**Ultra-thin electric parallel gripper**

**Who needs it and why**
- We sell components to builders of assembly and test machines, who fit them into their own machines.
- They set grippers in rows, so the gripper's thickness limits how closely they can stand.
- They want an electric two-finger gripper that replaces compressed air and drops nothing when power fails.

**Performance**
- Opening from 0 to 40 mm, both fingers moving equally
- 100 N at each finger, for parts up to 2 kg
- Full stroke in 1 s
- Position repeats within 0.05 mm when closing
- Grip kept without power; a person can free the part by hand without taking the gripper apart
- Opening known at power-up without moving
- Static loads: 200 N pressing down on the jaws, and 2 N m across their travel

**Size and mass, with fingers**
- At most 38 mm thick, 62 mm along the jaw travel and 125 mm high
- The cable exit may add 20 mm at one narrow end
- At most 450 g

**Interfaces**
- M3 threads, 4 mm deep: 24 x 30 mm on the base, 40 x 20 mm on both broad faces, 24 x 29.5 mm on one narrow face
- Each pattern has a 2.5 mm dowel hole and slot midway between its screws
- 24 V DC ±10%, 9.6 W rated, 1 A peak
- Modbus RTU over RS-485, through a four-pin male M12 A-coded plug on a lead
- State visible, and one hand control, on the gripper itself

**Environment**
- Indoor, dry cells; IP40

**Business**
- 1,500 a year, at a middle price
- Made by a precision machining shop with an assembly bench. It can't grind threads, and it cuts only plain gears.

**Design reasoning**

**What the brief asks of the drive**

- Holding 2 kg takes 19.6 N of friction. At a friction of 0.2 that is 19.6 / (2 x 0.2) = 49 N a finger, so 100 N leaves a factor of two.
- Each jaw moves 20 mm. At 1 s it must average 20 mm/s.
- The grip acts about 27 mm above the jaw's guided foot, so 100 N tips each jaw with 2.7 N m. This is more than the 2 N m static load and acts in every cycle.
- Thickness is the scarce dimension. Walls of 2 mm take 4 of the 38 mm.

**1. A worm keeps the grip**

A spur train with a power-off brake would waste less torque. But motor, encoder and gears fill 28.2 mm of the thickness. At the 38 mm limit under 6 mm would remain for the brake's coil, spring and disc. A single-start worm, module 0.5 on a 10 mm pitch diameter, has a lead angle of atan(0.5/10) = 2.9 degrees. It locks while friction stays above 0.047. The price is efficiency: 0.24 at a stalling friction of 0.15.

**2. One pinion moves both jaws**

A screw with left and right threads could also lock, but it needs two long accurate threads, and the shop can't grind them. A 16-tooth pinion, module 0.5, between two racks moves the jaws equally, and the worm's 10 mm of thread can be lapped. The jaws run side by side, 15.5 mm apart, and stay within the 56 mm guide at both ends of travel.

**3. The worm lies across the thickness**

Beside the wheel it would need 13.25 + 17.5 + 5.5 = 36.3 mm inside, or over 40 mm with walls. So it lies at one end of the wheel, along the thickness. The pinion shaft moves 4.71 mm off the middle to make room. That is exactly three rack teeth, so one jaw design serves both sides.

**4. Ratio and motor**

The motor is flat, 28 mm across and 14 mm long, rated 30 mN m.

- On the worm alone, 50 to 1, it would give about 34 N a finger.
- A spur stage of 18 to 60 teeth brings the total to 166.7 to 1.
- Efficiency is 0.9 x 0.237 x 0.95 x 0.8 = 0.162 for spurs, worm, racks and tipped jaws.
- Force is 30 x 166.7 x 0.162 / (4 x 2) = 101 N a finger, and 118 N at the motor's 35 mN m peak.
- Speed is 9,000 / 166.7 = 54 rpm at the pinion, or 22.6 mm/s at each jaw.

The motor sits under the output shaft, 33 mm from the worm. Meshing directly at this ratio would need a gear about 51 mm across, which would pass through the end wall. A 72-tooth idler bridges the gap and leaves the ratio unchanged.

**5. Teeth and bearings**

- The wheel carries 30 x 3.33 x 0.9 x 50 x 0.237 / 12.5 = 85 N at its teeth. It is bought, since its throated teeth are beyond the shop.
- The same 85 N is thrust on the worm. A 624 bearing takes it both ways; a 684 at the other end floats.
- Each rack passes 126 N. Over about 3.5 mm of face, 126 / (3.5 x 0.5 x 0.3) = 240 MPa at the pinion's root, so the shaft is case-hardened 16MnCr5.
- The shaft runs in a 685 above and a 684 below, with 0.1 mm of float.

**6. Plain slides**

Two 7 mm ball rails with 17 mm carriages, and a pinion 9 mm over its tips between them, need 43 mm. Smaller rails would fit, but add two bought sets to a middle-priced product. Hardened 420 jaws therefore slide in T-slots in a hard-anodised 7075 guide. The milled play is 0.06 mm, and the coating leaves about 0.035 mm. The jaws are 35.5 mm long because length is what resists tipping.

**7. Fingers on one centre line**

The jaws are offset, so each finger reaches from its jaw to the middle of the thickness. A fork on the jaw's neck takes the twist. The blades crank inward 4 mm, which puts the gripping faces 40 mm apart when the backs are flush with the housing. Two M2 screws and a dowel let the user change them.

**8. A housing with thick corners**

The inside is cross-shaped. Side walls are 2 mm beside the drive, while the corners keep at least 5.9 mm of metal for the M3 mounting threads in the body's sides. A 73 N side load at the fingers makes the 2 N m. At the cap joint it is 73 x 96 = 7.0 N m, or about 115 N on each loaded M2.5 screw.

**9. Release, sensing and wiring**

- A 2 mm hex key reaches the worm's end through a plugged hole in one broad face. One turn moves each jaw 0.5 mm.
- The pinion turns 286 degrees over the stroke. A magnetic encoder under its shaft therefore knows the opening at power-up. A second one behind the motor serves commutation.
- The control board sits in the foot of the body. A thermal pad takes the driver's heat to the cap.
- Four keyed plugs under the board serve lead, motor and encoders. No wire moves with the jaws.
- The lead leaves through an M10 gland at the narrow end that has no mounting pattern, beside a button and three lamps.

**Making**

- Body, cap and carrier: milled 6061-T6; body and cap anodised.
- Guide: milled 7075-T6, both tracks in one clamping, hard anodised.
- Jaws: milled 420, rack cut, hardened, then ground where they slide.
- Fingers: milled 7075-T6, anodised.
- Worm and pinion shaft: turned 16MnCr5, case-hardened, journals ground. The worm's flanks are lapped and polished.
- Spur gears: hobbed, 303 for the outer two and phosphor bronze for the idler.
- Bearing ring, stud and button: turned. Retainer: laser-cut stainless.
- Control and encoder boards: FR4, parts placed and reflowed.
- Bought: motor, worm wheel, bearings, magnets, switch, light pipes, thermal pad, release plug, gland, connectors and fasteners.

**Assembly and service**

1. Slide the jaws into the guide and push in the stop pins.
2. Build shaft, worm, encoders, motor and idler into the carrier. Grease this gearbox and run it in.
3. Draw both jaws out against their pins, which times the racks, and lower the guide and screw it on from below. The carrier's long dowel enters before the teeth meet.
4. Lower the drive into the body and screw it from below.
5. Fit gland, light pipes and button, then the board. Plug in the leads in plain view, close the cap and press in the release plug.
6. Fit the fingers and calibrate the force.

For service the gearbox comes off the guide as one unit, by three screws.

**Check against the brief**

| Target | Verdict |
|---|---|
| Opening 0 to 40 mm | Met: 0 to 40 mm |
| 100 N a finger, 2 kg | 101 N calculated, 1% over on estimated efficiencies; to be tested. If it falls short, the motor's peak gives a sixth more |
| Stroke in 1 s | 20 / 22.6 = 0.88 s with the motor running light, leaving 0.12 s for ramps and drag; to be tested |
| Repeat within 0.05 mm | To be tested |
| Grip without power | Holds above a friction of 0.047, barely under the 0.05 reckoned with below; to be tested under vibration. If it slips, the worm needs a smaller lead angle |
| Release by hand | Missed where a mounting plate or close neighbour covers that broad face, and a caught hand would stay clamped there; met elsewhere. Before release, the worm must also be turnable by hand from the cable's narrow end, which stays free in every mounting; room for this past the worm wheel and motor is still to be checked. The model doesn't have this yet: it still has only the key hole in the broad face |
| Opening at power-up | Met: 286 degrees, under one turn |
| 200 N and 2 N m | At 2 N m, 73 x 20.8 / (2 x 1.97) = 385 N on each M2 finger screw and about 115 N on each loaded cap screw. The finger screws' preload is still to be worked out; both loads to be tested |
| 38 x 62 x 125 mm | Met: 34 x 56 x 109.5 mm |
| Cable exit 20 mm | The gland adds 18 mm, but the lead is drawn still running outward at 40 mm and needs free room there: missed if the limit includes it, which the buyer must settle. It would then take an angled exit |
| 450 g | About 0.4 kg estimated; to be weighed |
| Mounting patterns | Met on all four faces: 24 x 30, twice 40 x 20, and 24 x 29.5 mm, M3 threads 4 mm deep |
| 24 V ±10%, 9.6 W rated, 1 A peak | Speed is reckoned at 21.6 V; the rest to be tested |
| Modbus, M12 plug | Plug met: four pins for 24 V and RS-485; Modbus to be tested |
| Lamps and hand control | Met: three lamps, one button |
| IP40 | Close joints and a gland; to be tested |
| 1,500 a year, middle price | Not costed; to be priced at that volume before release |

**Weak spots still open**

- Force is judged from motor current, through a worm whose friction varies. At a friction of 0.05 the same current would give about twice the force. Hence the run-in and calibration. The pinion's root would then see about 480 MPa, so the teeth must be worked out for it, and the buyer asked what spread of force is allowed.
- Slide play of 0.035 mm across an 8.5 mm foot lets a fingertip rock about 0.15 mm to either side. If the buyer wants the 0.05 mm repeat in this direction too, the slides need a closer fit.
- There is no safety input. The cell's stop cuts the 24 V, and the part stays gripped, as would a hand. Whether the cells need such an input is still to be asked.
- The inner leads are cut to their runs, without service loops.

design.py (build123d, millimetres) builds the pieces and their assembly, and ends with product, the parts list, where each made piece names the folder of its shop programs. Its other words: bodies: what moves as one, the first standing still; joins: how the copies of a body hold; joints: a tree, each at 0 in the pose drawn; stops: copies that meet at the end of a range; couples: gears, screws, belts and cables; followers: pushed along until they touch; cables: drawn only; order: each copy with the way it comes from, and how far; show: about six seconds of the product at work; stands: false if it is held, hung or bolted down; mounted: what a wall, door or bench holds; carries: the load of its use; yearly: how many are made in a year; spec: the ratings, loads, sizes and flows of such a product; drives: what moves each axis; tools: tool points with their payload. Part 1 of 2:

FILE: design.py
"""Slim electric parallel gripper, 40 mm stroke and 100 N a finger, held without power by its worm.

x runs through the thickness, y along the jaws' travel, z up from the base.
Drive: flat brushless motor > pinion, idler and gear > worm and wheel > rack pinion > two jaws.
"""
from functools import cache
from math import acos, asin, atan, atan2, cos, degrees, pi, radians, sin, sqrt, tan

from build123d import *


# ---- Housing
THICK, WIDE, CORNER_R = 34, 56, 2
CAP_H, BODY_H, GUIDE_H = 6, 63, 10.5
SEAM, EDGE, LEAD_IN = 0.2, 0.4, 0.3
GUIDE_Z = CAP_H + BODY_H
STROKE = 40

# ---- Threads and pins
PITCH = {1.6: 0.35, 2: 0.4, 2.5: 0.45, 3: 0.5, 4: 0.7, 10: 1}
CLEARANCE = {1.6: 1.8, 2: 2.2, 2.5: 2.9, 3: 3.4}
SCREW_HEAD = {1.6: (3, 1.5), 2: (3.8, 1.5), 2.5: (4.5, 2), 3: (5.5, 2.5)}  # ISO 4762: head and key
SUNK_HEAD, THIN_NUT = 4.5, {3: (5.5, 1.5), 4: (7, 2)}  # ISO 10642 M2; ISO 4035: across flats and height
PIN_D, PIN_L, LONG_PIN_L = 2, 5, 8
# Depths of threads and dowel holes
GUIDE_THREAD, CAP_THREAD, M2_THREAD, RETAINER_THREAD, ENCODER_THREAD = 6.8, 5.5, 4.7, 5.2, 4.6
DOWEL_SEAT, DOWEL_ROOM, DOWEL_SUNK = 2.8, 3.5, 3  # hole above the joint, hole below it, and the pin's length below it

# ---- Mounting faces: four M3, a dowel hole and a dowel slot each
MOUNT_M, MOUNT_DEPTH = 3, 4
LOCATE_D, LOCATE_DEPTH, LOCATE_SLOT = 2.5, 3.2, 3.5
END_PATTERN, SIDE_PATTERN = (24, 29.5), (40, 20)
BASE_PATTERN = (24, 30)

# ---- Grooves in the broad faces
GROOVE_W, GROOVE_DEPTH, GROOVE_Y = 1, 0.3, 10.5
PAD_INNER, PAD_OUTER, PAD_R = 15.25, 25.3, 3
PAD_HEIGHTS = {-1: 34.5, 1: 47}

# ---- Inside of the body
ROOM, ROOM_R = (30, 34), 5.5
BAY, BAY_R, LEDGE = (18, 50), 5.5, 19
RECESS, NOSE_W, RECESS_R, RECESS_H = (30, 44), 20, (3.2, 1.2, 1.7), 3.5
HEAD_POCKET_Y, HEAD_POCKET_H, TONGUE_W, TONGUE_Y, POCKET_R = 22.1, 19.2, 6.4, 19.55, 2.2
GEAR_POCKET_X, GEAR_POCKET_Y, GEAR_POCKET_H = (9.3, 15), (-23.2, -15), 14
GUIDE_SCREWS = [(0, -22), (0, 22)]
GUIDE_DOWELS = [(-14.5, -24.5), (14.5, 24.5)]
CAP_SCREWS = [(sx * 13.5, sy * 24.3) for sx in (-1, 1) for sy in (-1, 1)]

# ---- Far narrow face, heights above the body's foot
GLAND_M, GLAND_Z, GLAND_L, GLAND_THREAD = 10, 20, 18, 5
LAMP_D, LAMP_Z, LAMP_X = 1.5, 4, (-4, 0, 4)
BUTTON_HOLE, BUTTON_WELL, BUTTON_Z = 3, (4, 2.2), 7.5  # the head never seats before the switch has tripped
BUTTON_D, BUTTON_HEAD, BUTTON_NOSE = 2.9, (3.9, 0.8), 1.3
CLIP, CLIP_GROOVE = (1.9, 4.5, 0.5, 1.6), 0.55  # DIN 6799: groove, outside, thickness and gap
BUTTON_GAP = 0.5  # free travel before the switch, more than the board can stray
END_WALL, SIDE_WALL = (WIDE - BAY[1]) / 2, (THICK - ROOM[0]) / 2

# ---- Release by hand: a 2 mm hex key turns the worm through a plugged hole in the left face
RELEASE_HOLE, RELEASE_WELL, RELEASE_KEY, RELEASE_SQUEEZE = 3, (4.4, 0.7), (2.05, 1.8), 0.1

# ---- Guide and jaws
TRACK_X, FLOOR = 7.75, 4
SLOT_W, SLOT_H, NECK_SLOT = 9, 4, 4
SLIDE_PLAY = 0.06  # the hard anodising takes up 0.025 of it
JAW_L, JAW_H, FOOT_W = 35.5, 8.5, 8.5
FOOT_H, NECK_W = SLOT_H - SLIDE_PLAY, NECK_SLOT - SLIDE_PLAY
JAW_Z = GUIDE_Z + FLOOR
JAW_SCREWS = (3, 11)
JAW_DOWEL = 7
STOP_PIN = (-8.75, 0)  # under the near jaw
STOP_W, STOP_DEPTH = 2.4, 1.3
PAST_OPEN, PAST_SHUT = 0.15, 0.4  # room in the groove: the fingers meet before the pins do

# ---- Fingers
FINGER_W, FINGER_H, FINGER_GAP = 9, 29.5, 0.5
TIP_T, TIP_R, CRANK, BEND_R = 4, 2, 4, 3
CRANK_FROM, CRANK_TO, GRIP_FROM = 9.5, 16, 15
WAIST, ROOT = (5.3, 10), (6.7, 6.5)
SHOE_W, SHOE_L, SHOE_H = 5.6, 13, 5.5
FINGER_Z = GUIDE_Z + GUIDE_H + FINGER_GAP
SADDLE = JAW_Z + JAW_H - FINGER_Z

# ---- Gearing
PRESSURE_ANGLE, BACKLASH, WHEEL_BACKLASH = 20, 0.03, 0.05
RACK_M, PINION_TEETH, RACK_GAPS = 0.5, 16, range(-17, 5)
WORM_M, WORM_D, WORM_L, WORM_TIP, WHEEL_TEETH = 0.5, 10, 10, 0.35, 50
SPUR_M, SPUR_W, MOTOR_TEETH, IDLER_TEETH, GEAR_TEETH = 0.3, 3, 18, 72, 60
PINION_R, WHEEL_R = RACK_M * PINION_TEETH / 2, WORM_M * WHEEL_TEETH / 2
PINION_Y = 3 * pi * RACK_M  # three rack teeth off the middle: the wheel gets its room, and both jaws stay alike
WORM_LEAD, LEAD_ANGLE = pi * WORM_M, degrees(atan(WORM_M / WORM_D))
WORM_Y = PINION_Y - WHEEL_R - WORM_D / 2
RATIO = WHEEL_TEETH * GEAR_TEETH / MOTOR_TEETH
# The force is rated at the friction of a stalling worm; the fingers' overhang cocks the jaws in their slots.
# Without power the 2.9 degree lead locks down to a friction of 0.047, and with the motor's detent torque down to 0.03.
WORM_FRICTION, SPUR_YIELD, RACK_YIELD, SLIDE_YIELD = 0.15, 0.9, 0.95, 0.8
WORM_YIELD = tan(radians(LEAD_ANGLE)) / tan(radians(LEAD_ANGLE) + atan(WORM_FRICTION / cos(radians(PRESSURE_ANGLE))))
EFFICIENCY = SPUR_YIELD * WORM_YIELD * RACK_YIELD * SLIDE_YIELD

# ---- Bearings 685, 684 and 624: bore, outside, width, inner ring's outside, outer ring's inside
SHAFT_BEARING, SMALL_BEARING = (5, 11, 5, 6.9, 9.4), (4, 9, 4, 5.6, 7.6)
THRUST_BEARING = (4, 13, 5, 6.9, 10.6)  # takes the worm's thrust both ways: 84 N at the rated grip, a sixth of its static rating

# ---- Carrier, heights below its top face
THRUST_X, THRUST_PROUD = -12.5, 0.15  # the bearing stands out of its seat, so that the retainer clamps even the narrowest ring
CARRIER_X, CARRIER_Y, CARRIER_H, WING_H, WING_R = (THRUST_X + THRUST_PROUD, 10.3), 21.7, 22, 16.5, 2.7
THRUST_SEAT = THRUST_BEARING[2] - THRUST_PROUD
PLATE_X, PLATE_R, PLATE_CORNER = 6.5, 14.3, 13
NOTCH_W, NOTCH_Y, CHANNEL_W, ENCODER_GAP = 10, 19.3, 11.4, 3.5
WORM_Z, IDLER_Y = -9.7, -3
IDLER_Z = WORM_Z - sqrt((SPUR_M * (GEAR_TEETH + IDLER_TEETH) / 2) ** 2 - (IDLER_Y - WORM_Y) ** 2)
MOTOR_Z = IDLER_Z - sqrt((SPUR_M * (IDLER_TEETH + MOTOR_TEETH) / 2) ** 2 - IDLER_Y ** 2)
CHAMBER_D, CHAMBER_Z, SHAFT_LIP_D, FOOT_LIP_D = 27.1, -13.2, 9.6, 7.8
WORM_BORE, WORM_BORE_END = 11.5, 5.5
UNDERCUT_D, UNDERCUT_W, UNDERCUT_X, UNDERCUT_OFF = 8, 3, -8.5, 3.3  # behind the thrust bearing, off the worm's axis toward the wheel
LOWER_BEARING_Z, UPPER_BEARING_Z, SHAFT_FLOAT = -17, -4, 0.1
CARRIER_SCREWS = [(7.5, -19.4), (7.5, 19.4), (-7.5, 19.4)]  # beside worm and motor, so the gearbox comes off whole
CARRIER_DOWEL = (0, -17)  # long, so that it enters the guide before the pinion meets the racks
RING_D, RING_H, SPIGOT_D, SPIGOT_H, SPIGOT_SEAT, RING_PLAY = 28, 4, 14, 2, 2.1, 0.02
RETAINER_T, RETAINER_R, RETAINER_HOLE, RETAINER_EAR, RETAINER_PITCH, RETAINER_TURN = 1.5, 7.5, 11.2, 2.7, 18, 40
GEAR_X = 10.8

# ---- Shafts and wheels
SHAFT_END, COLLAR_D, PINION_Z, PINION_BEVEL = -18, 6.6, (3.6, 7.8), 0.5
PINION_POCKET, COLLAR_Z, FOOT_Z = 8.2, UPPER_BEARING_Z + SHAFT_BEARING[2], LOWER_BEARING_Z + SMALL_BEARING[2]
WHEEL_W, HUB_D, WHEEL_FLATS, FLATS_TOP, WHEEL_GRIP = 6, 8.5, 4.2, -3.7, 0.02
WORM_NECK_D, WORM_NECK_END, WORM_ENDS = 8.4, -7, (-14.7, 14.6)
THRUST_SHOULDER, FLOAT_SHOULDER = (6, THRUST_X + THRUST_BEARING[2]), (5.4, 5.8)  # diameter and place
THRUST_NUT_M, GEAR_NUT_M, THRUST_RELIEF, GEAR_RELIEF = 4, 3, (3.1, 1.1), (2.3, 1)  # the threads' run-outs: diameter and width
GEAR_FLAT, GEAR_PLAY, GEAR_WELL, MOTOR_SHAFT = 0.4, 0.02, (9, 0.8), (3, 0.3)  # shaft: diameter and depth of the flat
BOND_PLAY, RELIEF_W, RELIEF_DEPTH = 0.03, 0.8, 0.15
STUD_SHANK, STUD_D, STUD_HEAD, STUD_PLAY, IDLER_BOSS, IDLER_PLAY = 3, 4, (7, 0.7), 0.03, 8, 0.1
MAGNET_D, MAGNET_H, MAGNET_SEAT, GLUE_GAP = 3, 2.5, 1, 0.05

# ---- Motor, ordered with a flatted shaft, a magnet seat and two posts for the encoder
MOTOR_D, MOTOR_L, MOTOR_PILOT, MOTOR_PCD = 28, 14, (10, 1.5), 17
MOTOR_HOLES = [(MOTOR_PCD / 2 * u, MOTOR_PCD / 2 * v) for u, v in ((1, 0), (0, 1), (0, -1), (-1, 0))]
MOTOR_SCREWS = MOTOR_HOLES[:3]  # the fourth lies under the idler
MOTOR_COUNTERBORE, ROTOR_D, ROTOR_HUB = (4.3, 2.2), 15, 5
MOTOR_THREAD, POST_D, POST_THREAD = 4.2, 3.6, 4.8
MOTOR_NM, MOTOR_PEAK_NM, MOTOR_RPM = 0.030, 0.035, 9000  # at 1.45 A, at 1.7 A, and running light on 21.6 V

# ---- Base cap and boards
PILOT_H, PILOT_PLAY, CAP_COUNTERBORE = 1, 0.1, (4.8, 2.7)
# The cap's pockets under the motor plug, the supply plug, the encoder plugs and the switch's pins: x and y from and to, and floor
CAP_POCKETS = [((-2.7, 9), (-24.5, -7.5), 2.5), ((-3.6, 9.9), (-0.9, 15), 2.5), ((-13.6, -2), (-10, 8.8), 5.2), ((-5.5, 5.5), (12, 21.5), 5.2)]
HEAD_RELIEF_D = 4.4
BOARD_T, BOARD_PLAY = 1, 0.4
BOARD_TOP = CAP_H + RECESS_H
BOARD_Z = BOARD_TOP - BOARD_T
BOARD_SCREWS = [(sx * 11.9, sy * 18.8) for sx in (-1, 1) for sy in (-1, 1)]
BOARD_WINDOW, BOARD_NOTCH = ((-2.45, 9.05), (9.2, 14.8), 0.8), (-12.4, (-9, 7.5), 1)  # the supply plug and the encoders' leads pass here
DRIVER_AT, THERMAL_PAD = (3, -4.2), (9, 5)
ENCODER_PITCH, ENCODER_X, ENCODER_W, ENCODER_EAR = 15, (-9.5, 5.2), 10, 2.3
ENCODER_SCREWS = [(0, -ENCODER_PITCH / 2), (0, ENCODER_PITCH / 2)]
# Side-entry sockets: ways, pitch, length, thickness, and depth from mouth to back
LEAD_SOCKET, MOTOR_SOCKET = (4, 2, 11.9, 5.5, 6), (3, 2, 9.9, 5.5, 6)
SIGNAL_SOCKET, ROTOR_SOCKET = (5, 1, 7, 2.9, 4.25), (6, 1, 8, 2.9, 4.25)
PLUG_OUT, PLUG_GRIP = 1.8, 0.04
# Their mouths under the control board, and the way each faces
LEAD_AT, MOTOR_AT, ANGLE_AT, OPENING_AT = (3.3, 7.6, 90), (3.3, -16, 270), (-9.2, -5.1, 180), (-9.2, 4.2, 180)
ENCODER_SOCKET_X = -4.5
SWITCH_BODY, SWITCH_STEM, SWITCH_TRAVEL = (7, 3.5, 7), (3.5, 1.25), 0.25
SWITCH_FACE = BAY[1] / 2 - BUTTON_NOSE - BUTTON_GAP - SWITCH_STEM[1]

# ---- Lead and its M12 plug, lying behind the body
LEAD_D, PLUG_D, PLUG_L, NUT_L = 5, 14.5, 31, 7
PLUG_AT, PLUG_HEADING = (-34, 88, PLUG_D / 2), 135

DOWN = (Align.CENTER, Align.CENTER, Align.MAX)
UP = (Align.CENTER, Align.CENTER, Align.MIN)


# ---------------------------------------------------------------- shared features
def drill_depth(m, depth):
    """Depth at full diameter of the core hole under a thread of that depth."""
    return round(depth + 1.5 * PITCH[m] + 0.1, 1)


@cache
def blind_hole(d, depth, m=0, thread=0):
    """A hole down from z = 0 that ends in a 140 degree point, with a thread M m at its mouth."""
    point = d / 2 * tan(radians(20))
    mouth = [(m / 2, 0), (m / 2, -thread), (d / 2, -thread)] if m else [(d / 2, 0)]
    with BuildPart() as hole:
        with BuildSketch(Plane.XZ):
            Polygon((0, -depth - point), (d / 2, -depth), *mouth[::-1], (0, 0), align=None)
        revolve(axis=Axis.Z)
    return hole.part


def tapped(m, depth):
    return blind_hole(m - PITCH[m], drill_depth(m, depth), m, depth)


def sink(tool, plane, spots):
    """Sinks a hole into the piece in hand at each spot of a face."""
    with Locations(plane), Locations(*spots):
        add(tool, mode=Mode.SUBTRACT)


def pattern(size):
    return [(sx * size[0] / 2, sy * size[1] / 2) for sx in (-1, 1) for sy in (-1, 1)]


def mounting_face(plane, size, slot_side=1):
    """Four M3 holes, with a dowel hole between one pair and a dowel slot between the other."""
    sink(tapped(MOUNT_M, MOUNT_DEPTH), plane, pattern(size))
    sink(blind_hole(LOCATE_D, LOCATE_DEPTH + 0.5), plane, [(-slot_side * size[0] / 2, 0)])
    with BuildSketch(plane) as slot:
        with Locations((slot_side * size[0] / 2, 0)):
            SlotOverall(LOCATE_SLOT, LOCATE_D)
    extrude(slot.sketch, amount=-LOCATE_DEPTH, mode=Mode.SUBTRACT)


def mirrored(half):
    """Corners (x, y, radius) of an outline from its half on one side of x = 0."""
    return half + [(-x, y, r) for x, y, r in half[::-1]]


def spanning(xs, ys, r):
    """Corners (x, y, radius) of a rectangle between its limits."""
    return [(xs[1], ys[0], r), (xs[1], ys[1], r), (xs[0], ys[1], r), (xs[0], ys[0], r)]


def recess(inset=0):
    """Outline of the body's recess. Its nose, at the far end only, lets board and cap in one way round."""
    x, y, nose_x, nose_y = (size / 2 - inset for size in (*RECESS, NOSE_W, BAY[1]))
    corner, root, tip = RECESS_R[0] - inset, RECESS_R[1] + inset, RECESS_R[2] - inset
    return mirrored([(x, -y, corner), (x, y, corner), (nose_x, y, root), (nose_x, nose_y, tip)])


def rounded(corners):
    """A sketch through corners (x, y, radius), given anticlockwise."""
    with BuildSketch() as outline:
        Polygon(*[c[:2] for c in corners], align=None)
        for x, y, r in corners:
            if r:
                fillet(outline.vertices().sort_by_distance((x, y, 0))[0], r)
    return outline.sketch


def turned(profile):
    """A solid of revolution about z through (radius, z) points."""
    with BuildSketch(Plane.XZ) as section:
        Polygon(*profile, align=None)
    revolve(section.sketch, axis=Axis.Z)


def gear_outline(module, teeth):
    """Involute teeth, the first on +x."""
    pitch_r, alpha = module * teeth / 2, radians(PRESSURE_ANGLE)
    base_r, root_r, tip_r = pitch_r * cos(alpha), pitch_r - 1.25 * module, pitch_r + module
    start = max(base_r, root_r)

    def half_tooth(r):
        a = acos(min(base_r / r, 1))
        return (pi * module / 2 - BACKLASH) / (2 * pitch_r) + tan(alpha) - alpha - tan(a) + a

    def at(r, a):
        return r * cos(a), r * sin(a)

    radii = [start + (tip_r - start) * f for f in (0, 0.15, 0.4, 0.7, 1)]
    step, foot = 2 * pi / teeth, half_tooth(start)
    with BuildSketch() as outline:
        with BuildLine():
            for a in (k * step for k in range(teeth)):
                for side in (-1, 1):
                    Spline(*[at(r, a + side * half_tooth(r)) for r in radii])
                    if start > root_r:
                        Line(at(root_r, a + side * foot), at(start, a + side * foot))
                ThreePointArc(at(tip_r, a - half_tooth(tip_r)), at(tip_r, a), at(tip_r, a + half_tooth(tip_r)))
                ThreePointArc(at(root_r, a + foot), at(root_r, a + step / 2), at(root_r, a + step - foot))
        make_face()
    return outline.sketch


def flatted(d, flat):
    """A round with a flat on +x."""
    with BuildSketch() as section:
        Circle(d / 2)
        with Locations((d / 2 - flat, 0)):
            Rectangle(d, d, align=(Align.MIN, Align.CENTER), mode=Mode.SUBTRACT)
    return section.sketch


def pad_line(side):
    """Centre line (y, z, radius) of the groove round a mounting pad, about the middle of the broad face."""
    h = PAD_HEIGHTS[side] / 2
    return [(side * PAD_OUTER, h, 0), (side * PAD_INNER, h, PAD_R), (side * PAD_INNER, -h, PAD_R), (side * PAD_OUTER, -h, 0)]


# ---------------------------------------------------------------- housing
# Pocket for the carrier's head, with a tongue at each end for the guide's screws
HEAD_POCKET = mirrored([(TONGUE_W / 2, -TONGUE_Y, 0), (TONGUE_W / 2, -HEAD_POCKET_Y, POCKET_R), (ROOM[0] / 2, -HEAD_POCKET_Y, POCKET_R),
                        (ROOM[0] / 2, HEAD_POCKET_Y, POCKET_R), (TONGUE_W / 2, HEAD_POCKET_Y, POCKET_R), (TONGUE_W / 2, TONGUE_Y, 0)])
T_SLOT = mirrored([(SLOT_W / 2, FLOOR, 0), (SLOT_W / 2, FLOOR + SLOT_H, 0), (NECK_SLOT / 2, FLOOR + SLOT_H, 0), (NECK_SLOT / 2, GUIDE_H + 1, 0)])


def make_body():
    foot, top = Plane.XY.rotated((0, 180, 0)), Plane.XY.offset(BODY_H)
    with BuildPart() as body:
        with BuildSketch():
            RectangleRounded(THICK, WIDE, CORNER_R)
        extrude(amount=BODY_H)
        chamfer(body.edges().filter_by(Plane.XY), SEAM)

        # The board's recess and the pocket for the carrier's head, each with a lead-in
        extrude(rounded(recess()), amount=RECESS_H, mode=Mode.SUBTRACT)
        extrude(top * rounded(HEAD_POCKET), amount=-HEAD_POCKET_H, mode=Mode.SUBTRACT)
        for end in (0, -1):
            chamfer(body.faces().sort_by(Axis.Z)[end].inner_wires()[0].edges(), LEAD_IN)

        # Room for the drive, two end bays under the tongues, and room for the worm's gear
        with BuildSketch():
            RectangleRounded(*ROOM, ROOM_R)
        extrude(amount=BODY_H, mode=Mode.SUBTRACT)
        with BuildSketch():
            RectangleRounded(*BAY, BAY_R)
        extrude(amount=BODY_H - LEDGE, mode=Mode.SUBTRACT)
        extrude(top * rounded(spanning(GEAR_POCKET_X, GEAR_POCKET_Y, POCKET_R)), amount=-GEAR_POCKET_H, mode=Mode.SUBTRACT)

        # Screws and dowels of guide, board and cap
        with Locations(top), Locations(*GUIDE_SCREWS):
            Hole(CLEARANCE[3] / 2, LEDGE)
        sink(blind_hole(PIN_D, DOWEL_ROOM), top, GUIDE_DOWELS)
        sink(tapped(2, M2_THREAD), foot.offset(-RECESS_H), BOARD_SCREWS)
        sink(tapped(2.5, CAP_THREAD), foot, CAP_SCREWS)

        # Broad faces: grooves, pads and mounting holes; the left face mirrors the right
        with BuildSketch() as grooves:
            with Locations((-GROOVE_Y, 0), (GROOVE_Y, 0)):
                Rectangle(GROOVE_W, BODY_H)
            for side, height in PAD_HEIGHTS.items():
                with BuildLine(mode=Mode.PRIVATE) as line:
                    FilletPolyline(*[p[:2] for p in pad_line(side)], radius=PAD_R)
                SlotArc(line.wire(), GROOVE_W)
        for side in (-1, 1):
            middle = (side * THICK / 2, 0, BODY_H / 2)
            extrude(Plane(middle, x_dir=(0, 1, 0), z_dir=(1, 0, 0)) * grooves.sketch, amount=GROOVE_DEPTH, dir=(-side, 0, 0), mode=Mode.SUBTRACT)
            mounting_face(Plane(middle, x_dir=(0, 1, 0), z_dir=(side, 0, 0)), SIDE_PATTERN)
        with Locations(Plane((-THICK / 2, WORM_Y, BODY_H + WORM_Z), z_dir=(-1, 0, 0))):
            CounterBoreHole(RELEASE_HOLE / 2, RELEASE_WELL[0] / 2, RELEASE_WELL[1], SIDE_WALL)

        # Narrow faces: mounting holes at the near one; gland, button and lamps at the far one
        mounting_face(Plane((0, -WIDE / 2, BODY_H / 2), x_dir=(1, 0, 0), z_dir=(0, -1, 0)), END_PATTERN)
        with Locations(Plane((0, WIDE / 2, 0), x_dir=(-1, 0, 0), z_dir=(0, 1, 0))):
            with Locations((0, GLAND_Z)):
                Hole(GLAND_M / 2, GLAND_THREAD)
            with Locations((0, BUTTON_Z)):
                CounterBoreHole(BUTTON_HOLE / 2, BUTTON_WELL[0] / 2, BUTTON_WELL[1], END_WALL + 1)
            with Locations(*[(x, LAMP_Z) for x in LAMP_X]):
                Hole(LAMP_D / 2, END_WALL + 1)
    return body.part


def make_guide():
    under = Plane.XY.rotated((180, 0, 0))
    flip = lambda spots: [(x, -y) for x, y in spots]
    with BuildPart() as guide:
        with BuildSketch():
            RectangleRounded(THICK, WIDE, CORNER_R)
        extrude(amount=GUIDE_H)
        chamfer(guide.edges().group_by(Axis.Z)[-1], EDGE)
        chamfer(guide.edges().group_by(Axis.Z)[0], SEAM)

        # Two T-slots, flared at their mouths
        for x in (-TRACK_X, TRACK_X):
            slot = Plane.XZ * Pos(x, 0) * rounded(T_SLOT)
            extrude(slot, amount=WIDE, both=True, mode=Mode.SUBTRACT)
            for side in (-1, 1):
                mouth = Plane((x, side * (WIDE / 2 - LEAD_IN), 0), x_dir=(-side, 0, 0), z_dir=(0, side, 0))
                extrude(mouth * rounded(T_SLOT), amount=LEAD_IN, taper=-45, mode=Mode.SUBTRACT)

        # Seat of the bearing ring, and the pinion's pocket, which opens into both slots
        with BuildSketch(Plane.XZ.offset(-PINION_Y)):
            Polygon((0, 0), (SPIGOT_D / 2 + LEAD_IN, 0), (SPIGOT_D / 2, LEAD_IN), (SPIGOT_D / 2, SPIGOT_SEAT),
                    (SHAFT_LIP_D / 2, SPIGOT_SEAT), (SHAFT_LIP_D / 2, PINION_POCKET), (0, PINION_POCKET), align=None)
        revolve(axis=Axis((0, PINION_Y, 0), (0, 0, 1)), mode=Mode.SUBTRACT)

        # Everything is fastened from below
        sink(tapped(3, GUIDE_THREAD), under, GUIDE_SCREWS)
        sink(blind_hole(PIN_D, DOWEL_SEAT), under, flip(GUIDE_DOWELS))
        sink(blind_hole(PIN_D, DOWEL_SEAT + LONG_PIN_L - PIN_L), under, flip([CARRIER_DOWEL]))
        with Locations(*CARRIER_SCREWS):
            Cylinder(2.5 / 2, FLOOR, align=UP, mode=Mode.SUBTRACT)
        with Locations(STOP_PIN, (-STOP_PIN[0], -STOP_PIN[1])):
            Cylinder(PIN_D / 2, FLOOR, align=UP, mode=Mode.SUBTRACT)
    return guide.part


def make_base_cap():
    under = Plane((0, 0, 0), x_dir=(1, 0, 0), z_dir=(0, 0, -1))
    with BuildPart() as cap:
        with BuildSketch():
            RectangleRounded(THICK, WIDE, CORNER_R)
        extrude(amount=CAP_H)
        chamfer(cap.edges().group_by(Axis.Z)[-1], SEAM)
        chamfer(cap.edges().group_by(Axis.Z)[0], EDGE)

        # Pilot that enters the body, with room for what hangs under the control board
        extrude(Plane.XY.offset(CAP_H) * rounded(recess(PILOT_PLAY)), amount=PILOT_H)
        for xs, ys, floor in CAP_POCKETS:
            extrude(Plane.XY.offset(floor) * rounded(spanning(xs, ys, POCKET_R)), amount=CAP_H, mode=Mode.SUBTRACT)
        with Locations(Plane.XY.offset(CAP_H + PILOT_H)), Locations(*BOARD_SCREWS):
            Hole(HEAD_RELIEF_D / 2, PILOT_H)

        with Locations(under), Locations(*CAP_SCREWS):
            CounterBoreHole(CLEARANCE[2.5] / 2, CAP_COUNTERBORE[0] / 2, CAP_COUNTERBORE[1], CAP_H)
        mounting_face(under, BASE_PATTERN, slot_side=-1)
    return cap.part


def make_button():
    """Origin in the wall's inner face. Its head keeps it from falling in, and a clip from falling out."""
    shank, groove, head, neck = BUTTON_D / 2, CLIP[0] / 2, BUTTON_HEAD[0] / 2, END_WALL - BUTTON_HEAD[1]
    with BuildPart() as button:
        turned([(0, -BUTTON_NOSE), (shank - LEAD_IN, -BUTTON_NOSE), (shank, LEAD_IN - BUTTON_NOSE), (shank, -CLIP_GROOVE), (groove, -CLIP_GROOVE),
                (groove, 0), (shank, 0), (shank, neck), (head, neck), (head, END_WALL - SEAM), (head - SEAM, END_WALL), (0, END_WALL)])
    return button.part


# ---------------------------------------------------------------- jaws and fingers
RACK_LINE = TRACK_X - PINION_R
RACK_AT = [WIDE / 2 + k * pi * RACK_M for k in RACK_GAPS]
STOP_X = STOP_PIN[0] + TRACK_X
STOP_ENDS = (WIDE / 2 + STOP_PIN[1] - STROKE / 2 - PIN_D / 2 - PAST_SHUT, WIDE / 2 + STOP_PIN[1] + PIN_D / 2 + PAST_OPEN)
JAW_SECTION = mirrored([(FOOT_W / 2, 0, 0), (FOOT_W / 2, FOOT_H, 0), (NECK_W / 2, FOOT_H, 0), (NECK_W / 2, JAW_H, 0)])


def make_jaw():
    """Origin under the outer end; the rack faces +x."""
    top = Plane.XY.offset(JAW_H)
    with BuildPart() as jaw:
        extrude(Plane.XZ * rounded(JAW_SECTION), amount=-JAW_L)
        # Lead-ins for the slot at both ends, and for the pinion along the sole
        chamfer(jaw.faces().filter_by(Axis.Y).edges() + jaw.edges().filter_by(Axis.Y).group_by(Axis.Z)[0], LEAD_IN)

        # Reliefs for the grinding wheel at the root of the neck
        with Locations((0, 0, FOOT_H)), PolarLocations(NECK_W / 2 - RELIEF_DEPTH, 2):
            Box(1, 2 * JAW_L, RELIEF_W, align=(Align.MIN, Align.CENTER, Align.MIN), mode=Mode.SUBTRACT)

        half, slope = (pi * RACK_M / 2 + BACKLASH) / 2, tan(radians(PRESSURE_ANGLE))
        root, tip = -1.25 * RACK_M, 1.2 * RACK_M
        with BuildSketch():
            with Locations(*[(RACK_LINE, y) for y in RACK_AT]):
                Polygon((root, -half - root * slope), (tip, -half - tip * slope), (tip, half + tip * slope), (root, half + root * slope), align=None)
        extrude(amount=FOOT_H, mode=Mode.SUBTRACT)

        # Closed groove for the stop pin
        with BuildSketch():
            with Locations((STOP_X, sum(STOP_ENDS) / 2)):
                SlotOverall(STOP_ENDS[1] - STOP_ENDS[0], STOP_W, rotation=90)
        extrude(amount=STOP_DEPTH, mode=Mode.SUBTRACT)

        sink(tapped(2, M2_THREAD), top, [(0, y) for y in JAW_SCREWS])
        sink(blind_hole(PIN_D, DOWEL_ROOM), top, [(0, JAW_DOWEL)])
    return jaw.part


# Side view of the blade (y from its back, z, radius), anticlockwise
BLADE = [(0, 0, 0), (ROOT[0], 0, 0), (*ROOT, BEND_R), (*WAIST, BEND_R), (CRANK + TIP_T, GRIP_FROM, BEND_R),
         (CRANK + TIP_T, FINGER_H, 0), (CRANK, FINGER_H, 0), (CRANK, CRANK_TO, BEND_R), (0, CRANK_FROM, BEND_R)]
SHOE_X = (-TRACK_X - SHOE_W / 2, -TRACK_X + SHOE_W / 2)


def make_finger():
    """Origin under the middle of the blade's back; the shoe straddles the jaw on the -x side."""
    with BuildPart() as finger:
        extrude(Plane.YZ * rounded(BLADE), amount=FINGER_W / 2, both=True)
        sides = finger.faces().filter_by(Axis.X).edges()
        chamfer(sides.filter_by(Axis.Y, reverse=True), LEAD_IN)
        with BuildSketch(Plane.XZ) as front:
            Rectangle(FINGER_W, FINGER_H, align=(Align.CENTER, Align.MIN))
            fillet(front.vertices().group_by(Axis.Y)[-1], TIP_R)
        extrude(amount=-SHOE_L, mode=Mode.INTERSECT)

        # The shoe stands clear of the other finger's blade when the jaws are shut
        with BuildSketch():
            with Locations((SHOE_X[0], 0)):
                Rectangle(SHOE_W, SHOE_L, align=Align.MIN)
                Rectangle(-SHOE_X[0], ROOT[0], align=Align.MIN)
        extrude(amount=SHOE_H)
        fork = mirrored([(NECK_SLOT / 2 + LEAD_IN, 0, 0), (NECK_SLOT / 2, LEAD_IN, 0), (NECK_SLOT / 2, SADDLE, 0)])
        extrude(Plane.XZ * Pos(-TRACK_X, 0) * rounded(fork), amount=-SHOE_L, mode=Mode.SUBTRACT)
        with Locations(*[(-TRACK_X, y, SHOE_H) for y in JAW_SCREWS]):
            Hole(CLEARANCE[2] / 2)
        sink(blind_hole(PIN_D, DOWEL_SEAT), Plane((-TRACK_X, JAW_DOWEL, SADDLE), z_dir=(0, 0, -1)), [(0, 0)])
    return finger.part


# ---------------------------------------------------------------- drive
# Outline of the carrier's head with the channel over the encoder, and of head and motor plate (y, z, radius)
WING = [(-CARRIER_Y, 0, 0), (-CARRIER_Y, -WING_H, 0), (-PLATE_R, -WING_H, WING_R)]
CHANNEL = [(PINION_Y + y, z, r) for y, z, r in mirrored([(-CHANNEL_W / 2, -CARRIER_H, 0), (-CHANNEL_W / 2, ENCODER_GAP - CARRIER_H, POCKET_R)])]
HEAD = mirrored([*WING, (-PLATE_R, -CARRIER_H, 0)])
PLATE = mirrored([*WING, (-PLATE_R, MOTOR_Z - PLATE_R, PLATE_CORNER)])
NOTCH = mirrored([(NOTCH_W / 2, NOTCH_Y, POCKET_R), (NOTCH_W / 2, CARRIER_Y + 3, 0)])
RETAINER_SCREWS = [(-RETAINER_PITCH / 2, 0), (RETAINER_PITCH / 2, 0)]
BOTH, FLIP = [Location(), Rot(0, 0, 180)], Rot(180, 0, 0)


def across(x, y, z):
    """The place of a piece whose axis runs through the thickness; its own x points down."""
    return Location((x, y, z), (0, 90, 0))


THRUST_MOUTH = across(CARRIER_X[0], WORM_Y, WORM_Z) * Rot(0, 0, RETAINER_TURN) * FLIP
RETAINER_PLACE = THRUST_MOUTH * Pos(0, 0, THRUST_PROUD)


def make_carrier():
    """Origin in the middle of the face that meets the guide."""
    with BuildPart() as carrier:
        extrude(Plane.YZ.offset(CARRIER_X[0]) * rounded(HEAD), amount=PLATE_X - CARRIER_X[0])
        extrude(Plane.YZ.offset(CARRIER_X[0]) * rounded(CHANNEL), amount=PLATE_X - CARRIER_X[0], dir=(1, 0, 0), mode=Mode.SUBTRACT)
        extrude(Plane.YZ.offset(PLATE_X) * rounded(PLATE), amount=CARRIER_X[1] - PLATE_X)
        for side in BOTH:
            extrude(side * rounded(NOTCH), amount=-WING_H, mode=Mode.SUBTRACT)

        # Ring seat, wheel chamber, and the foot bearing's seat and lip
        seat_r = SMALL_BEARING[1] / 2
        with Locations((0, PINION_Y, 0)):
            CounterSinkHole(RING_D / 2, RING_D / 2 + LEAD_IN, RING_H, 90)
            CounterBoreHole(FOOT_LIP_D / 2, CHAMBER_D / 2, -CHAMBER_Z, CARRIER_H)
        with Locations((0, PINION_Y, CHAMBER_Z)):
            CounterSinkHole(seat_r, seat_r + LEAD_IN, CHAMBER_Z - LOWER_BEARING_Z, 90)

        # The worm's bore: the retainer clamps the thrust bearing in its seat, and the far bearing floats
        with Locations(THRUST_MOUTH):
            CounterSinkHole(THRUST_BEARING[1] / 2, THRUST_BEARING[1] / 2 + LEAD_IN, THRUST_SEAT, 90)
            Hole(WORM_BORE / 2, WORM_BORE_END - CARRIER_X[0])
        with Locations(across(CARRIER_X[1], WORM_Y, WORM_Z)):
            CounterSinkHole(seat_r, seat_r + LEAD_IN, CARRIER_X[1] - WORM_BORE_END, 90)
        sink(tapped(2, RETAINER_THREAD), THRUST_MOUTH, RETAINER_SCREWS)

        # The seat's shoulder is cut away where the wheel's chamber would leave only a sliver of it
        with Locations(across(UNDERCUT_X, WORM_Y + UNDERCUT_OFF, WORM_Z)):
            Cylinder(UNDERCUT_D / 2, UNDERCUT_W, align=UP, mode=Mode.SUBTRACT)

        # Idler stud, motor pilot and motor screws
        with Locations(across(CARRIER_X[1], IDLER_Y, IDLER_Z)):
            Hole(STUD_SHANK / 2, CARRIER_X[1] - PLATE_X)
        with Locations(across(CARRIER_X[1], 0, MOTOR_Z)):
            Hole(MOTOR_PILOT[0] / 2, CARRIER_X[1] - PLATE_X)
            with Locations(*MOTOR_SCREWS):
                CounterBoreHole(CLEARANCE[2] / 2, MOTOR_COUNTERBORE[0] / 2, MOTOR_COUNTERBORE[1], CARRIER_X[1] - PLATE_X)

        # Screws and dowel to the guide, and the encoder's screws
        with Locations(*CARRIER_SCREWS):
            Hole(CLEARANCE[2.5] / 2, WING_H)
        sink(blind_hole(PIN_D, DOWEL_ROOM), Plane.XY, [CARRIER_DOWEL])
        sink(tapped(1.6, ENCODER_THREAD), Pos(0, PINION_Y, -CARRIER_H) * FLIP, ENCODER_SCREWS)
    return carrier.part


def make_bearing_ring():
    """Holds the upper bearing, centres the carrier under the guide, and shuts the stop pins in."""
    outer, spigot, seat = (RING_D - RING_PLAY) / 2, (SPIGOT_D - RING_PLAY) / 2, SHAFT_BEARING[1] / 2
    with BuildPart() as ring:
        turned([(seat + LEAD_IN, -RING_H), (outer - LEAD_IN, -RING_H), (outer, LEAD_IN - RING_H), (outer, 0), (spigot, 0),
                (spigot, SPIGOT_H - LEAD_IN), (spigot - LEAD_IN, SPIGOT_H), (SHAFT_LIP_D / 2, SPIGOT_H), (SHAFT_LIP_D / 2, COLLAR_Z + SHAFT_FLOAT),
                (seat, COLLAR_Z + SHAFT_FLOAT), (seat, LEAD_IN - RING_H)])
    return ring.part


def make_pinion_shaft():
    """Origin in the guide's underside."""
    foot, journal, collar, tip = SMALL_BEARING[0] / 2, SHAFT_BEARING[0] / 2, COLLAR_D / 2, PINION_R + RACK_M
    with BuildPart() as shaft:
        extrude(Plane.XY.offset(PINION_Z[0]) * gear_outline(RACK_M, PINION_TEETH), amount=PINION_Z[1] - PINION_Z[0], dir=(0, 0, 1))
        with BuildSketch(Plane.XZ):
            with Locations((tip - PINION_BEVEL, PINION_Z[1])):
                Polygon((0, 0), (1, -1), (1, 0), align=None)
        revolve(axis=Axis.Z, mode=Mode.SUBTRACT)
        turned([(0, SHAFT_END), (foot - SEAM, SHAFT_END), (foot, SHAFT_END + SEAM), (foot, FOOT_Z), (journal, FOOT_Z), (journal, COLLAR_Z),
                (collar, COLLAR_Z), (collar, PINION_Z[0]), (0, PINION_Z[0])])
        with BuildSketch(Plane.XZ):
            with Locations((journal - RELIEF_DEPTH, COLLAR_Z), (foot - RELIEF_DEPTH, FOOT_Z)):
                Rectangle(1, RELIEF_W, align=(Align.MIN, Align.MAX))
        revolve(axis=Axis.Z, mode=Mode.SUBTRACT)

        # Two flats drive the worm wheel; the magnet sits in the foot
        with Locations((0, 0, FLATS_TOP)), PolarLocations(WHEEL_FLATS / 2, 2):
            Box(1, 2 * journal, FLATS_TOP - FOOT_Z, align=(Align.MIN, Align.CENTER, Align.MAX), mode=Mode.SUBTRACT)
        with Locations((0, 0, SHAFT_END)):
            Cylinder((MAGNET_D + GLUE_GAP) / 2, MAGNET_SEAT, align=UP, mode=Mode.SUBTRACT)
    return shaft.part


def wheel_gap(z):
    """Section of a tooth gap of the worm wheel, z off its middle, where the worm has curved away by lift."""
    wrap = asin(2 * z / WORM_D)
    lift, alpha = WORM_D / 2 * (1 - cos(wrap)), atan(tan(radians(PRESSURE_ANGLE)) * cos(wrap))
    root_r, out_r = WHEEL_R + WORM_D / 2 - sqrt((WORM_D / 2 + 1.25 * WORM_M) ** 2 - z ** 2), WHEEL_R + lift + 1.2 * WORM_M

    def flank(r, side):
        a = acos(WHEEL_R * cos(alpha) / r)
        half = (pi * WORM_M / 2 + WHEEL_BACKLASH - 2 * lift * tan(alpha)) / (2 * WHEEL_R) - tan(alpha) + alpha + tan(a) - a
        turn = wrap * WORM_M / 2 / WHEEL_R + side * half
        return r * cos(turn), r * sin(turn)

    radii = [root_r + (out_r - root_r) * k / 3 for k in range(4)]
    with BuildSketch(Plane.XY.offset(z)) as section:
        with BuildLine():
            for side in (-1, 1):
                Spline(*[flank(r, side) for r in radii])
            for r in (root_r, out_r):
                Line(flank(r, -1), flank(r, 1))
        make_face()
    return section.sketch


def make_worm_wheel():
    """Bought: its throat wraps 70 degrees of the worm. Origin in the middle of the teeth; its hub clamps the upper bearing."""
    hub_top = UPPER_BEARING_Z - WORM_Z
    with BuildPart() as gap:
        loft([wheel_gap(k * (WHEEL_W / 2 + 0.05) / 3) for k in range(-3, 4)])
    with BuildPart() as wheel:
        with BuildSketch(Plane.XZ):
            Rectangle(WHEEL_R + 1.5 * WORM_M, WHEEL_W, align=(Align.MIN, Align.CENTER))
            Rectangle(HUB_D / 2, hub_top, align=Align.MIN)
            with Locations((WHEEL_R + WORM_D / 2, 0)):
                Circle(WORM_D / 2 - WORM_M, mode=Mode.SUBTRACT)
        revolve(axis=Axis.Z)
        with PolarLocations(0, WHEEL_TEETH, -90):
            add(gap.part, mode=Mode.SUBTRACT)
        with BuildSketch():
            Circle((SHAFT_BEARING[0] - WHEEL_GRIP) / 2)
            Rectangle(WHEEL_FLATS, HUB_D, mode=Mode.INTERSECT)
        extrude(amount=hub_top, both=True, mode=Mode.SUBTRACT)
        with Locations((0, 0, hub_top)):
            Cone(WHEEL_FLATS / 2, SHAFT_BEARING[0] / 2 + LEAD_IN, (SHAFT_BEARING[0] - WHEEL_FLATS) / 2 + LEAD_IN, align=DOWN, mode=Mode.SUBTRACT)
    return wheel.part


WORM_ROOT_R, WORM_TIP_R = WORM_D / 2 - 1.25 * WORM_M, WORM_D / 2 + WORM_M
WORM_PHASE, WORM_BEVEL = WORM_LEAD / 4, WORM_TIP_R - WORM_NECK_D / 2
GEAR_HUB_X, GEAR_NUT_X = FLOAT_SHOULDER[1] + SMALL_BEARING[2], GEAR_X + SPUR_W - GEAR_WELL[1]
SEAT_END = GEAR_NUT_X - GEAR_RELIEF[1]


def make_worm():
    """One start, right-handed; origin in the middle of the thread, the gear's seat toward +z."""
    neck, journal, stud, bevel = WORM_NECK_D / 2, SMALL_BEARING[0] / 2, GEAR_NUT_M / 2, WORM_BEVEL
    (near, far), (thrust_d, thrust_z), (float_d, float_z) = WORM_ENDS, THRUST_SHOULDER, FLOAT_SHOULDER
    out = WORM_TIP_R + 0.1
    mouth = WORM_TIP / 2 + (out - WORM_ROOT_R) * tan(radians(PRESSURE_ANGLE))
    # The hardened flanks are lapped and polished instead of thread-ground
    with BuildPart() as one_turn:
        with BuildLine():
            Helix(WORM_LEAD, WORM_LEAD, WORM_D / 2)
        with BuildSketch(Plane.XZ):
            Polygon((WORM_ROOT_R, -WORM_TIP / 2), (out, -mouth), (out, mouth), (WORM_ROOT_R, WORM_TIP / 2), align=None)
        sweep(is_frenet=True)
    with BuildPart() as worm:
        turned([(0, near), (journal - LEAD_IN, near), (journal, near + LEAD_IN), (journal, thrust_z), (thrust_d / 2, thrust_z),
                (thrust_d / 2, WORM_NECK_END), (neck, WORM_NECK_END), (neck, -WORM_L / 2), (WORM_TIP_R, bevel - WORM_L / 2),
                (WORM_TIP_R, WORM_L / 2 - bevel), (neck, WORM_L / 2), (float_d / 2, WORM_L / 2), (float_d / 2, float_z), (journal, float_z),
                (journal, SEAT_END - SEAM), (journal - SEAM, SEAT_END), (stud, SEAT_END), (stud, far - SEAM), (stud - SEAM, far), (0, far)])
        with BuildSketch(Plane.XZ):
            with Locations((journal - RELIEF_DEPTH, thrust_z - RELIEF_W), (journal - RELIEF_DEPTH, float_z)):
                Rectangle(1, RELIEF_W, align=Align.MIN)
            for (d, width), z in ((THRUST_RELIEF, THRUST_X), (GEAR_RELIEF, SEAT_END)):
                with Locations((d / 2, z)):
                    Rectangle(1, width, align=Align.MIN)
        revolve(axis=Axis.Z, mode=Mode.SUBTRACT)
        for k in range(-4, 4):
            with Locations((0, 0, WORM_PHASE + k * WORM_LEAD)):
                add(one_turn.part, mode=Mode.SUBTRACT)

        # The gear's flat, and the socket for the release key
        with Locations((journal - GEAR_FLAT, 0, GEAR_HUB_X)):
            Box(1, 2 * journal, SEAT_END - GEAR_HUB_X, align=(Align.MIN, Align.CENTER, Align.MIN), mode=Mode.SUBTRACT)
        sink(blind_hole(RELEASE_KEY[0], RELEASE_KEY[1] + LEAD_IN), Pos(0, 0, near) * FLIP, [(0, 0)])
        with BuildSketch(Plane.XY.offset(near)):
            RegularPolygon(RELEASE_KEY[0] / 2, 6, major_radius=False)
        extrude(amount=RELEASE_KEY[1], mode=Mode.SUBTRACT)
    return worm.part


def make_worm_gear():
    """A nut in its well clamps it, and with its hub the bearing's inner ring."""
    with BuildPart() as gear:
        extrude(gear_outline(SPUR_M, GEAR_TEETH), amount=SPUR_W, dir=(0, 0, 1))
        Cylinder(SMALL_BEARING[3] / 2, GEAR_X - GEAR_HUB_X, align=DOWN)
        extrude(flatted(SMALL_BEARING[0] + GEAR_PLAY, GEAR_FLAT), amount=SPUR_W, both=True, mode=Mode.SUBTRACT)
        with Locations((0, 0, SPUR_W)):
            Hole(GEAR_WELL[0] / 2, GEAR_WELL[1])
    return gear.part


def make_motor_pinion():
    with BuildPart() as pinion:
        extrude(gear_outline(SPUR_M, MOTOR_TEETH), amount=SPUR_W, dir=(0, 0, 1))
        extrude(flatted(MOTOR_SHAFT[0] + BOND_PLAY, MOTOR_SHAFT[1]), amount=SPUR_W, mode=Mode.SUBTRACT)
    return pinion.part


IDLER_BOSS_H = GEAR_X - CARRIER_X[1] - IDLER_PLAY
STUD_JOURNAL = GEAR_X + SPUR_W + IDLER_PLAY - CARRIER_X[1]


def make_idler():
    with BuildPart() as idler:
        extrude(gear_outline(SPUR_M, IDLER_TEETH), amount=SPUR_W, dir=(0, 0, 1))
        Cylinder(IDLER_BOSS / 2, IDLER_BOSS_H, align=DOWN)
        with Locations((0, 0, SPUR_W)):
            CounterSinkHole(STUD_D / 2, STUD_D / 2 + LEAD_IN, SPUR_W + 1, 90)
    return idler.part


def make_idler_stud():
    """Origin at the shoulder that seats on the carrier."""
    shank, journal, length = (STUD_SHANK - BOND_PLAY) / 2, (STUD_D - STUD_PLAY) / 2, CARRIER_X[1] - PLATE_X - 0.2
    head_r, top = STUD_HEAD[0] / 2, STUD_JOURNAL + STUD_HEAD[1]
    with BuildPart() as stud:
        turned([(0, -length), (shank - LEAD_IN, -length), (shank, LEAD_IN - length), (shank, 0), (journal, 0),
                (journal, STUD_JOURNAL), (head_r, STUD_JOURNAL), (head_r, top), (0, top)])
    return stud.part


def make_retainer():
    with BuildPart() as retainer:
        with BuildSketch():
            Circle(RETAINER_R)
            SlotCenterToCenter(RETAINER_PITCH, 2 * RETAINER_EAR)
            Circle(RETAINER_HOLE / 2, mode=Mode.SUBTRACT)
        extrude(amount=RETAINER_T)
        with Locations(Plane.XY.offset(RETAINER_T)), Locations(*RETAINER_SCREWS):
            CounterSinkHole(CLEARANCE[2] / 2, SUNK_HEAD / 2, RETAINER_T, 90)
    return retainer.part


# ---------------------------------------------------------------- boards
BOARD_EDGE, (NOTCH_X, NOTCH_ENDS, NOTCH_R) = BOARD_PLAY - RECESS[0] / 2, BOARD_NOTCH
BOARD_OUTLINE = [*recess(BOARD_PLAY)[:-1], (BOARD_EDGE, NOTCH_ENDS[1], NOTCH_R), (NOTCH_X, NOTCH_ENDS[1], NOTCH_R),
                 (NOTCH_X, NOTCH_ENDS[0], NOTCH_R), (BOARD_EDGE, NOTCH_ENDS[0], NOTCH_R), recess(BOARD_PLAY)[-1]]
ENCODER_HALF = [(ENCODER_X[1], ENCODER_W / 2, 1), (ENCODER_EAR, ENCODER_W / 2, 1), (ENCODER_EAR, ENCODER_PITCH / 2 + ENCODER_EAR, 2),
                (-ENCODER_EAR, ENCODER_PITCH / 2 + ENCODER_EAR, 2), (-ENCODER_EAR, ENCODER_W / 2, 1), (ENCODER_X[0], ENCODER_W / 2, 1)]
ENCODER_OUTLINE = ENCODER_HALF + [(x, -y, r) for x, y, r in ENCODER_HALF[::-1]]


def make_control_board():
    with BuildPart() as board:
        extrude(rounded(BOARD_OUTLINE), amount=BOARD_T)
        extrude(rounded(spanning(*BOARD_WINDOW)), amount=BOARD_T, mode=Mode.SUBTRACT)
        with Locations(*BOARD_SCREWS):
            Hole(CLEARANCE[2] / 2)
    return board.part


def make_encoder_board():
    """Origin under the angle sensor."""
    with BuildPart() as board:
        extrude(rounded(ENCODER_OUTLINE), amount=BOARD_T)
        with Locations(*ENCODER_SCREWS):
            Hole(CLEARANCE[1.6] / 2)
    return board.part


# ---------------------------------------------------------------- bought parts
def make_screw(m, length):
    head, key = SCREW_HEAD[m]
    with BuildPart() as screw:
        Cylinder(head / 2, m, align=UP)
        chamfer(screw.edges().sort_by(Axis.Z)[-1], 0.08 * m)
        Cylinder(m / 2, length, align=DOWN)
        chamfer(screw.edges().sort_by(Axis.Z)[0], 0.12 * m)
        with BuildSketch(Plane.XY.offset(m)):
            RegularPolygon(key / 2, 6, major_radius=False)
        extrude(amount=-0.55 * m, mode=Mode.SUBTRACT)
    return screw.part


def make_sunk_screw(length):
    """M2; origin in the top of its head."""
    with BuildPart() as screw:
        turned([(0, -length), (1 - SEAM, -length), (1, SEAM - length), (1, 1 - SUNK_HEAD / 2), (SUNK_HEAD / 2, 0), (0, 0)])
        with BuildSketch():
            RegularPolygon(1.3 / 2, 6, major_radius=False)
        extrude(amount=-0.8, mode=Mode.SUBTRACT)
    return screw.part


def make_thin_nut(m):
    flats, height = THIN_NUT[m]
    with BuildPart() as nut:
        Cylinder(0.6 * flats, height, align=UP)
        chamfer(nut.edges().filter_by(GeomType.CIRCLE), 0.1 * flats)
        with BuildSketch():
            RegularPolygon(flats / 2, 6, major_radius=False)
            Circle(m / 2, mode=Mode.SUBTRACT)
        extrude(amount=height, mode=Mode.INTERSECT)
    return nut.part

def make_clip():
    groove, outside, thickness, gap = CLIP
    with BuildPart() as clip:
        with BuildSketch():
            Circle(outside / 2)
            Circle(groove / 2, mode=Mode.SUBTRACT)
            Rectangle(outside, gap, align=(Align.MIN, Align.CENTER), mode=Mode.SUBTRACT)
        extrude(amount=thickness)
    return clip.part


def make_release_plug():
    """Origin in the body's face, with which it lies flush."""
    head, shank, depth = RELEASE_WELL[0] / 2 - 0.1, (RELEASE_HOLE + RELEASE_SQUEEZE) / 2, RELEASE_WELL[1]
    with BuildPart() as plug:
        turned([(0, -SIDE_WALL), (shank - LEAD_IN, -SIDE_WALL), (shank, LEAD_IN - SIDE_WALL), (shank, -depth), (head, -depth), (head, 0), (0, 0)])
    return plug.part


def make_pin(d, length, edge=0.2):
    """Dowel, magnet or light pipe."""
    with BuildPart() as pin:
        Cylinder(d / 2, length, align=UP)
        chamfer(pin.edges().filter_by(GeomType.CIRCLE), edge)
    return pin.part


def make_inner_ring(bearing):
    bore, outside, width, inner, shield = bearing
    with BuildPart() as ring:
        Cylinder(inner / 2, width, align=UP)
        Hole(bore / 2)
        with Locations((0, 0, width / 2)):
            Torus((bore + outside) / 4, (outside - bore) / 8 + 0.12, mode=Mode.SUBTRACT)
    return ring.part


def make_outer_ring(bearing):
    bore, outside, width, inner, shield = bearing
    with BuildPart() as ring:
        turned([(shield / 2, 0), (outside / 2, 0), (outside / 2, width), (shield / 2, width), (shield / 2, width - 0.3),
                (inner / 2 + 0.05, width - 0.3), (inner / 2 + 0.05, 0.3), (shield / 2, 0.3)])
        with Locations((0, 0, width / 2)):
            Torus((bore + outside) / 4, (outside - bore) / 8 + 0.1)
    return ring.part


def make_motor_stator():
    """Housing and winding; origin in the mounting face."""
    shaft, hub, gap = MOTOR_SHAFT[0] / 2 + 0.03, ROTOR_HUB / 2 + 0.03, ROTOR_D / 2 + 0.3
    back = Pos(0, 0, -MOTOR_L - ENCODER_GAP) * FLIP
    with BuildPart() as stator:
        turned([(shaft, MOTOR_PILOT[1]), (shaft, -3), (gap, -3), (gap, 2 - MOTOR_L), (hub, 2 - MOTOR_L), (hub, -MOTOR_L),
                (MOTOR_D / 2 - 0.5, -MOTOR_L), (MOTOR_D / 2, 0.5 - MOTOR_L), (MOTOR_D / 2, -0.5), (MOTOR_D / 2 - 0.5, 0),
                (MOTOR_PILOT[0] / 2, 0), (MOTOR_PILOT[0] / 2, MOTOR_PILOT[1] - LEAD_IN), (MOTOR_PILOT[0] / 2 - LEAD_IN, MOTOR_PILOT[1])])
        with Locations(back), Locations(*ENCODER_SCREWS):
            Cylinder(POST_D / 2, ENCODER_GAP, align=DOWN)
            Hole(1.6 / 2, POST_THREAD)
        with Locations(*MOTOR_HOLES):
            Cylinder(2 / 2, MOTOR_THREAD, align=DOWN, mode=Mode.SUBTRACT)
    return stator.part


def make_motor_rotor():
    end, seat = GEAR_X + SPUR_W - PLATE_X, -MOTOR_L + MAGNET_H - MAGNET_SEAT
    with BuildPart() as rotor:
        turned([(0, seat), ((MAGNET_D + GLUE_GAP) / 2, seat), ((MAGNET_D + GLUE_GAP) / 2, -MOTOR_L), (ROTOR_HUB / 2, -MOTOR_L),
                (ROTOR_HUB / 2, 2.5 - MOTOR_L), (ROTOR_D / 2 - 0.5, 2.5 - MOTOR_L), (ROTOR_D / 2 - 0.5, -3.2), (MOTOR_SHAFT[0] / 2, -3.2),
                (MOTOR_SHAFT[0] / 2, end - LEAD_IN), (MOTOR_SHAFT[0] / 2 - LEAD_IN, end), (0, end)])
        with Locations((MOTOR_SHAFT[0] / 2 - MOTOR_SHAFT[1], 0, end)):
            Box(1, MOTOR_SHAFT[0], SPUR_W, align=(Align.MIN, Align.CENTER, Align.MAX), mode=Mode.SUBTRACT)
    return rotor.part


def plug_section(socket, grip=0):
    """The plug's nose, with the rib that keys it."""
    _, _, length, depth, _ = socket
    with BuildSketch() as section:
        Rectangle(length - 1.6 + grip, depth - 1.3 + grip)
        with Locations((0, 0.3)):
            Rectangle(1, depth - 1.3)
    return section.sketch


def make_socket(socket):
    _, _, length, depth, height = socket
    with BuildPart() as housing:
        Box(length, depth, height, align=UP)
        extrude(Plane.XY.offset(1) * plug_section(socket), amount=height, mode=Mode.SUBTRACT)
    return housing.part


def make_plug(socket):
    _, _, length, depth, height = socket
    with BuildPart() as plug:
        extrude(Plane.XY.offset(1) * plug_section(socket, PLUG_GRIP), amount=height - 1)
        with Locations((0, 0, height)):
            Box(length - 1, depth - 0.4, PLUG_OUT, align=UP)
    return plug.part


def make_switch():
    with BuildPart() as switch:
        Box(*SWITCH_BODY, align=UP)
        with Locations(Plane((0, SWITCH_BODY[1] / 2, BUTTON_Z - RECESS_H), z_dir=(0, 1, 0))):
            Hole(SWITCH_STEM[0] / 2 + 0.05, SWITCH_STEM[1] + SWITCH_TRAVEL)
    return switch.part


def make_thermal_pad():
    """As fitted: the cap squeezes it by a quarter."""
    with BuildPart() as pad:
        Box(*THERMAL_PAD, BOARD_Z - CAP_H - PILOT_H, align=UP)
    return pad.part


def make_gland():
    """M10 x 1, 13 across flats."""
    with BuildPart() as gland:
        with Locations((0, 0, 5)):
            Cylinder(6.4, GLAND_L - 5, align=UP)
        fillet(gland.edges().sort_by(Axis.Z)[-1], 3)
        for z, height in ((0, 3), (4.5, 3)):
            with BuildSketch(Plane.XY.offset(z)):
                RegularPolygon(6.5, 6, major_radius=False)
            extrude(amount=height)
        with Locations((0, 0, -GLAND_THREAD)):
            Cylinder(GLAND_M / 2, GLAND_THREAD + 5, align=UP)
        Hole(LEAD_D / 2)
    return gland.part


def make_lead_plug():
    """Overmoulded M12 plug with four pins; origin where the lead enters."""
    with BuildPart() as plug:
        with BuildSketch(Plane.XZ):
            with BuildLine():
                Spline((5.5, 0), (4.9, 5), (5.3, 10), (6.6, 16), (PLUG_D / 2 - 0.1, 24), (PLUG_D / 2 - 0.3, PLUG_L))
                Polyline((PLUG_D / 2 - 0.3, PLUG_L), (4.2, PLUG_L), (4.2, PLUG_L + NUT_L), (0, PLUG_L + NUT_L), (0, 0), (5.5, 0))
            make_face()
        revolve(axis=Axis.Z)
        with Locations((0, 0, PLUG_L + NUT_L)), PolarLocations(2.5, 4, 45):
            Cylinder(0.5, 6, align=UP)
    return plug.part


def make_plug_nut():
    """Fluted coupling with the M12 x 1 thread of IEC 61076-2-101."""
    with BuildPart() as nut:
        turned([(4.2, 0), (PLUG_D / 2, 0), (PLUG_D / 2, NUT_L - 1), (6, NUT_L), (6, NUT_L + 7.5), (5.5, NUT_L + 8), (4.2, NUT_L + 8)])
        with PolarLocations(PLUG_D / 2 + 0.1, 20):
            Cylinder(0.5, NUT_L, align=UP, mode=Mode.SUBTRACT)
    return nut.part


# ---------------------------------------------------------------- places
def meshed(phase, teeth, other_teeth, dy, dz):
    """The turn at which a spur gear at (dy, dz) from another meshes with it."""
    toward = degrees(atan2(dy, -dz))
    return toward + 180 + (180 + (toward - phase) * teeth) / other_teeth


def under_board(mouth, socket):
    """The place of a socket that lies on the control board's underside."""
    x, y, way = mouth
    return Location((x, y, BOARD_Z - socket[3] / 2), (0, 0, way + 90)) * Rot(90, 0, 0) * Pos(0, 0, -socket[4])


IDLER_TURN = meshed(0, GEAR_TEETH, IDLER_TEETH, IDLER_Y - WORM_Y, IDLER_Z - WORM_Z)
ROTOR_TURN = meshed(IDLER_TURN, IDLER_TEETH, MOTOR_TEETH, -IDLER_Y, MOTOR_Z - IDLER_Z)
WORM_H, IDLER_H, MOTOR_H = GUIDE_Z + WORM_Z, GUIDE_Z + IDLER_Z, GUIDE_Z + MOTOR_Z
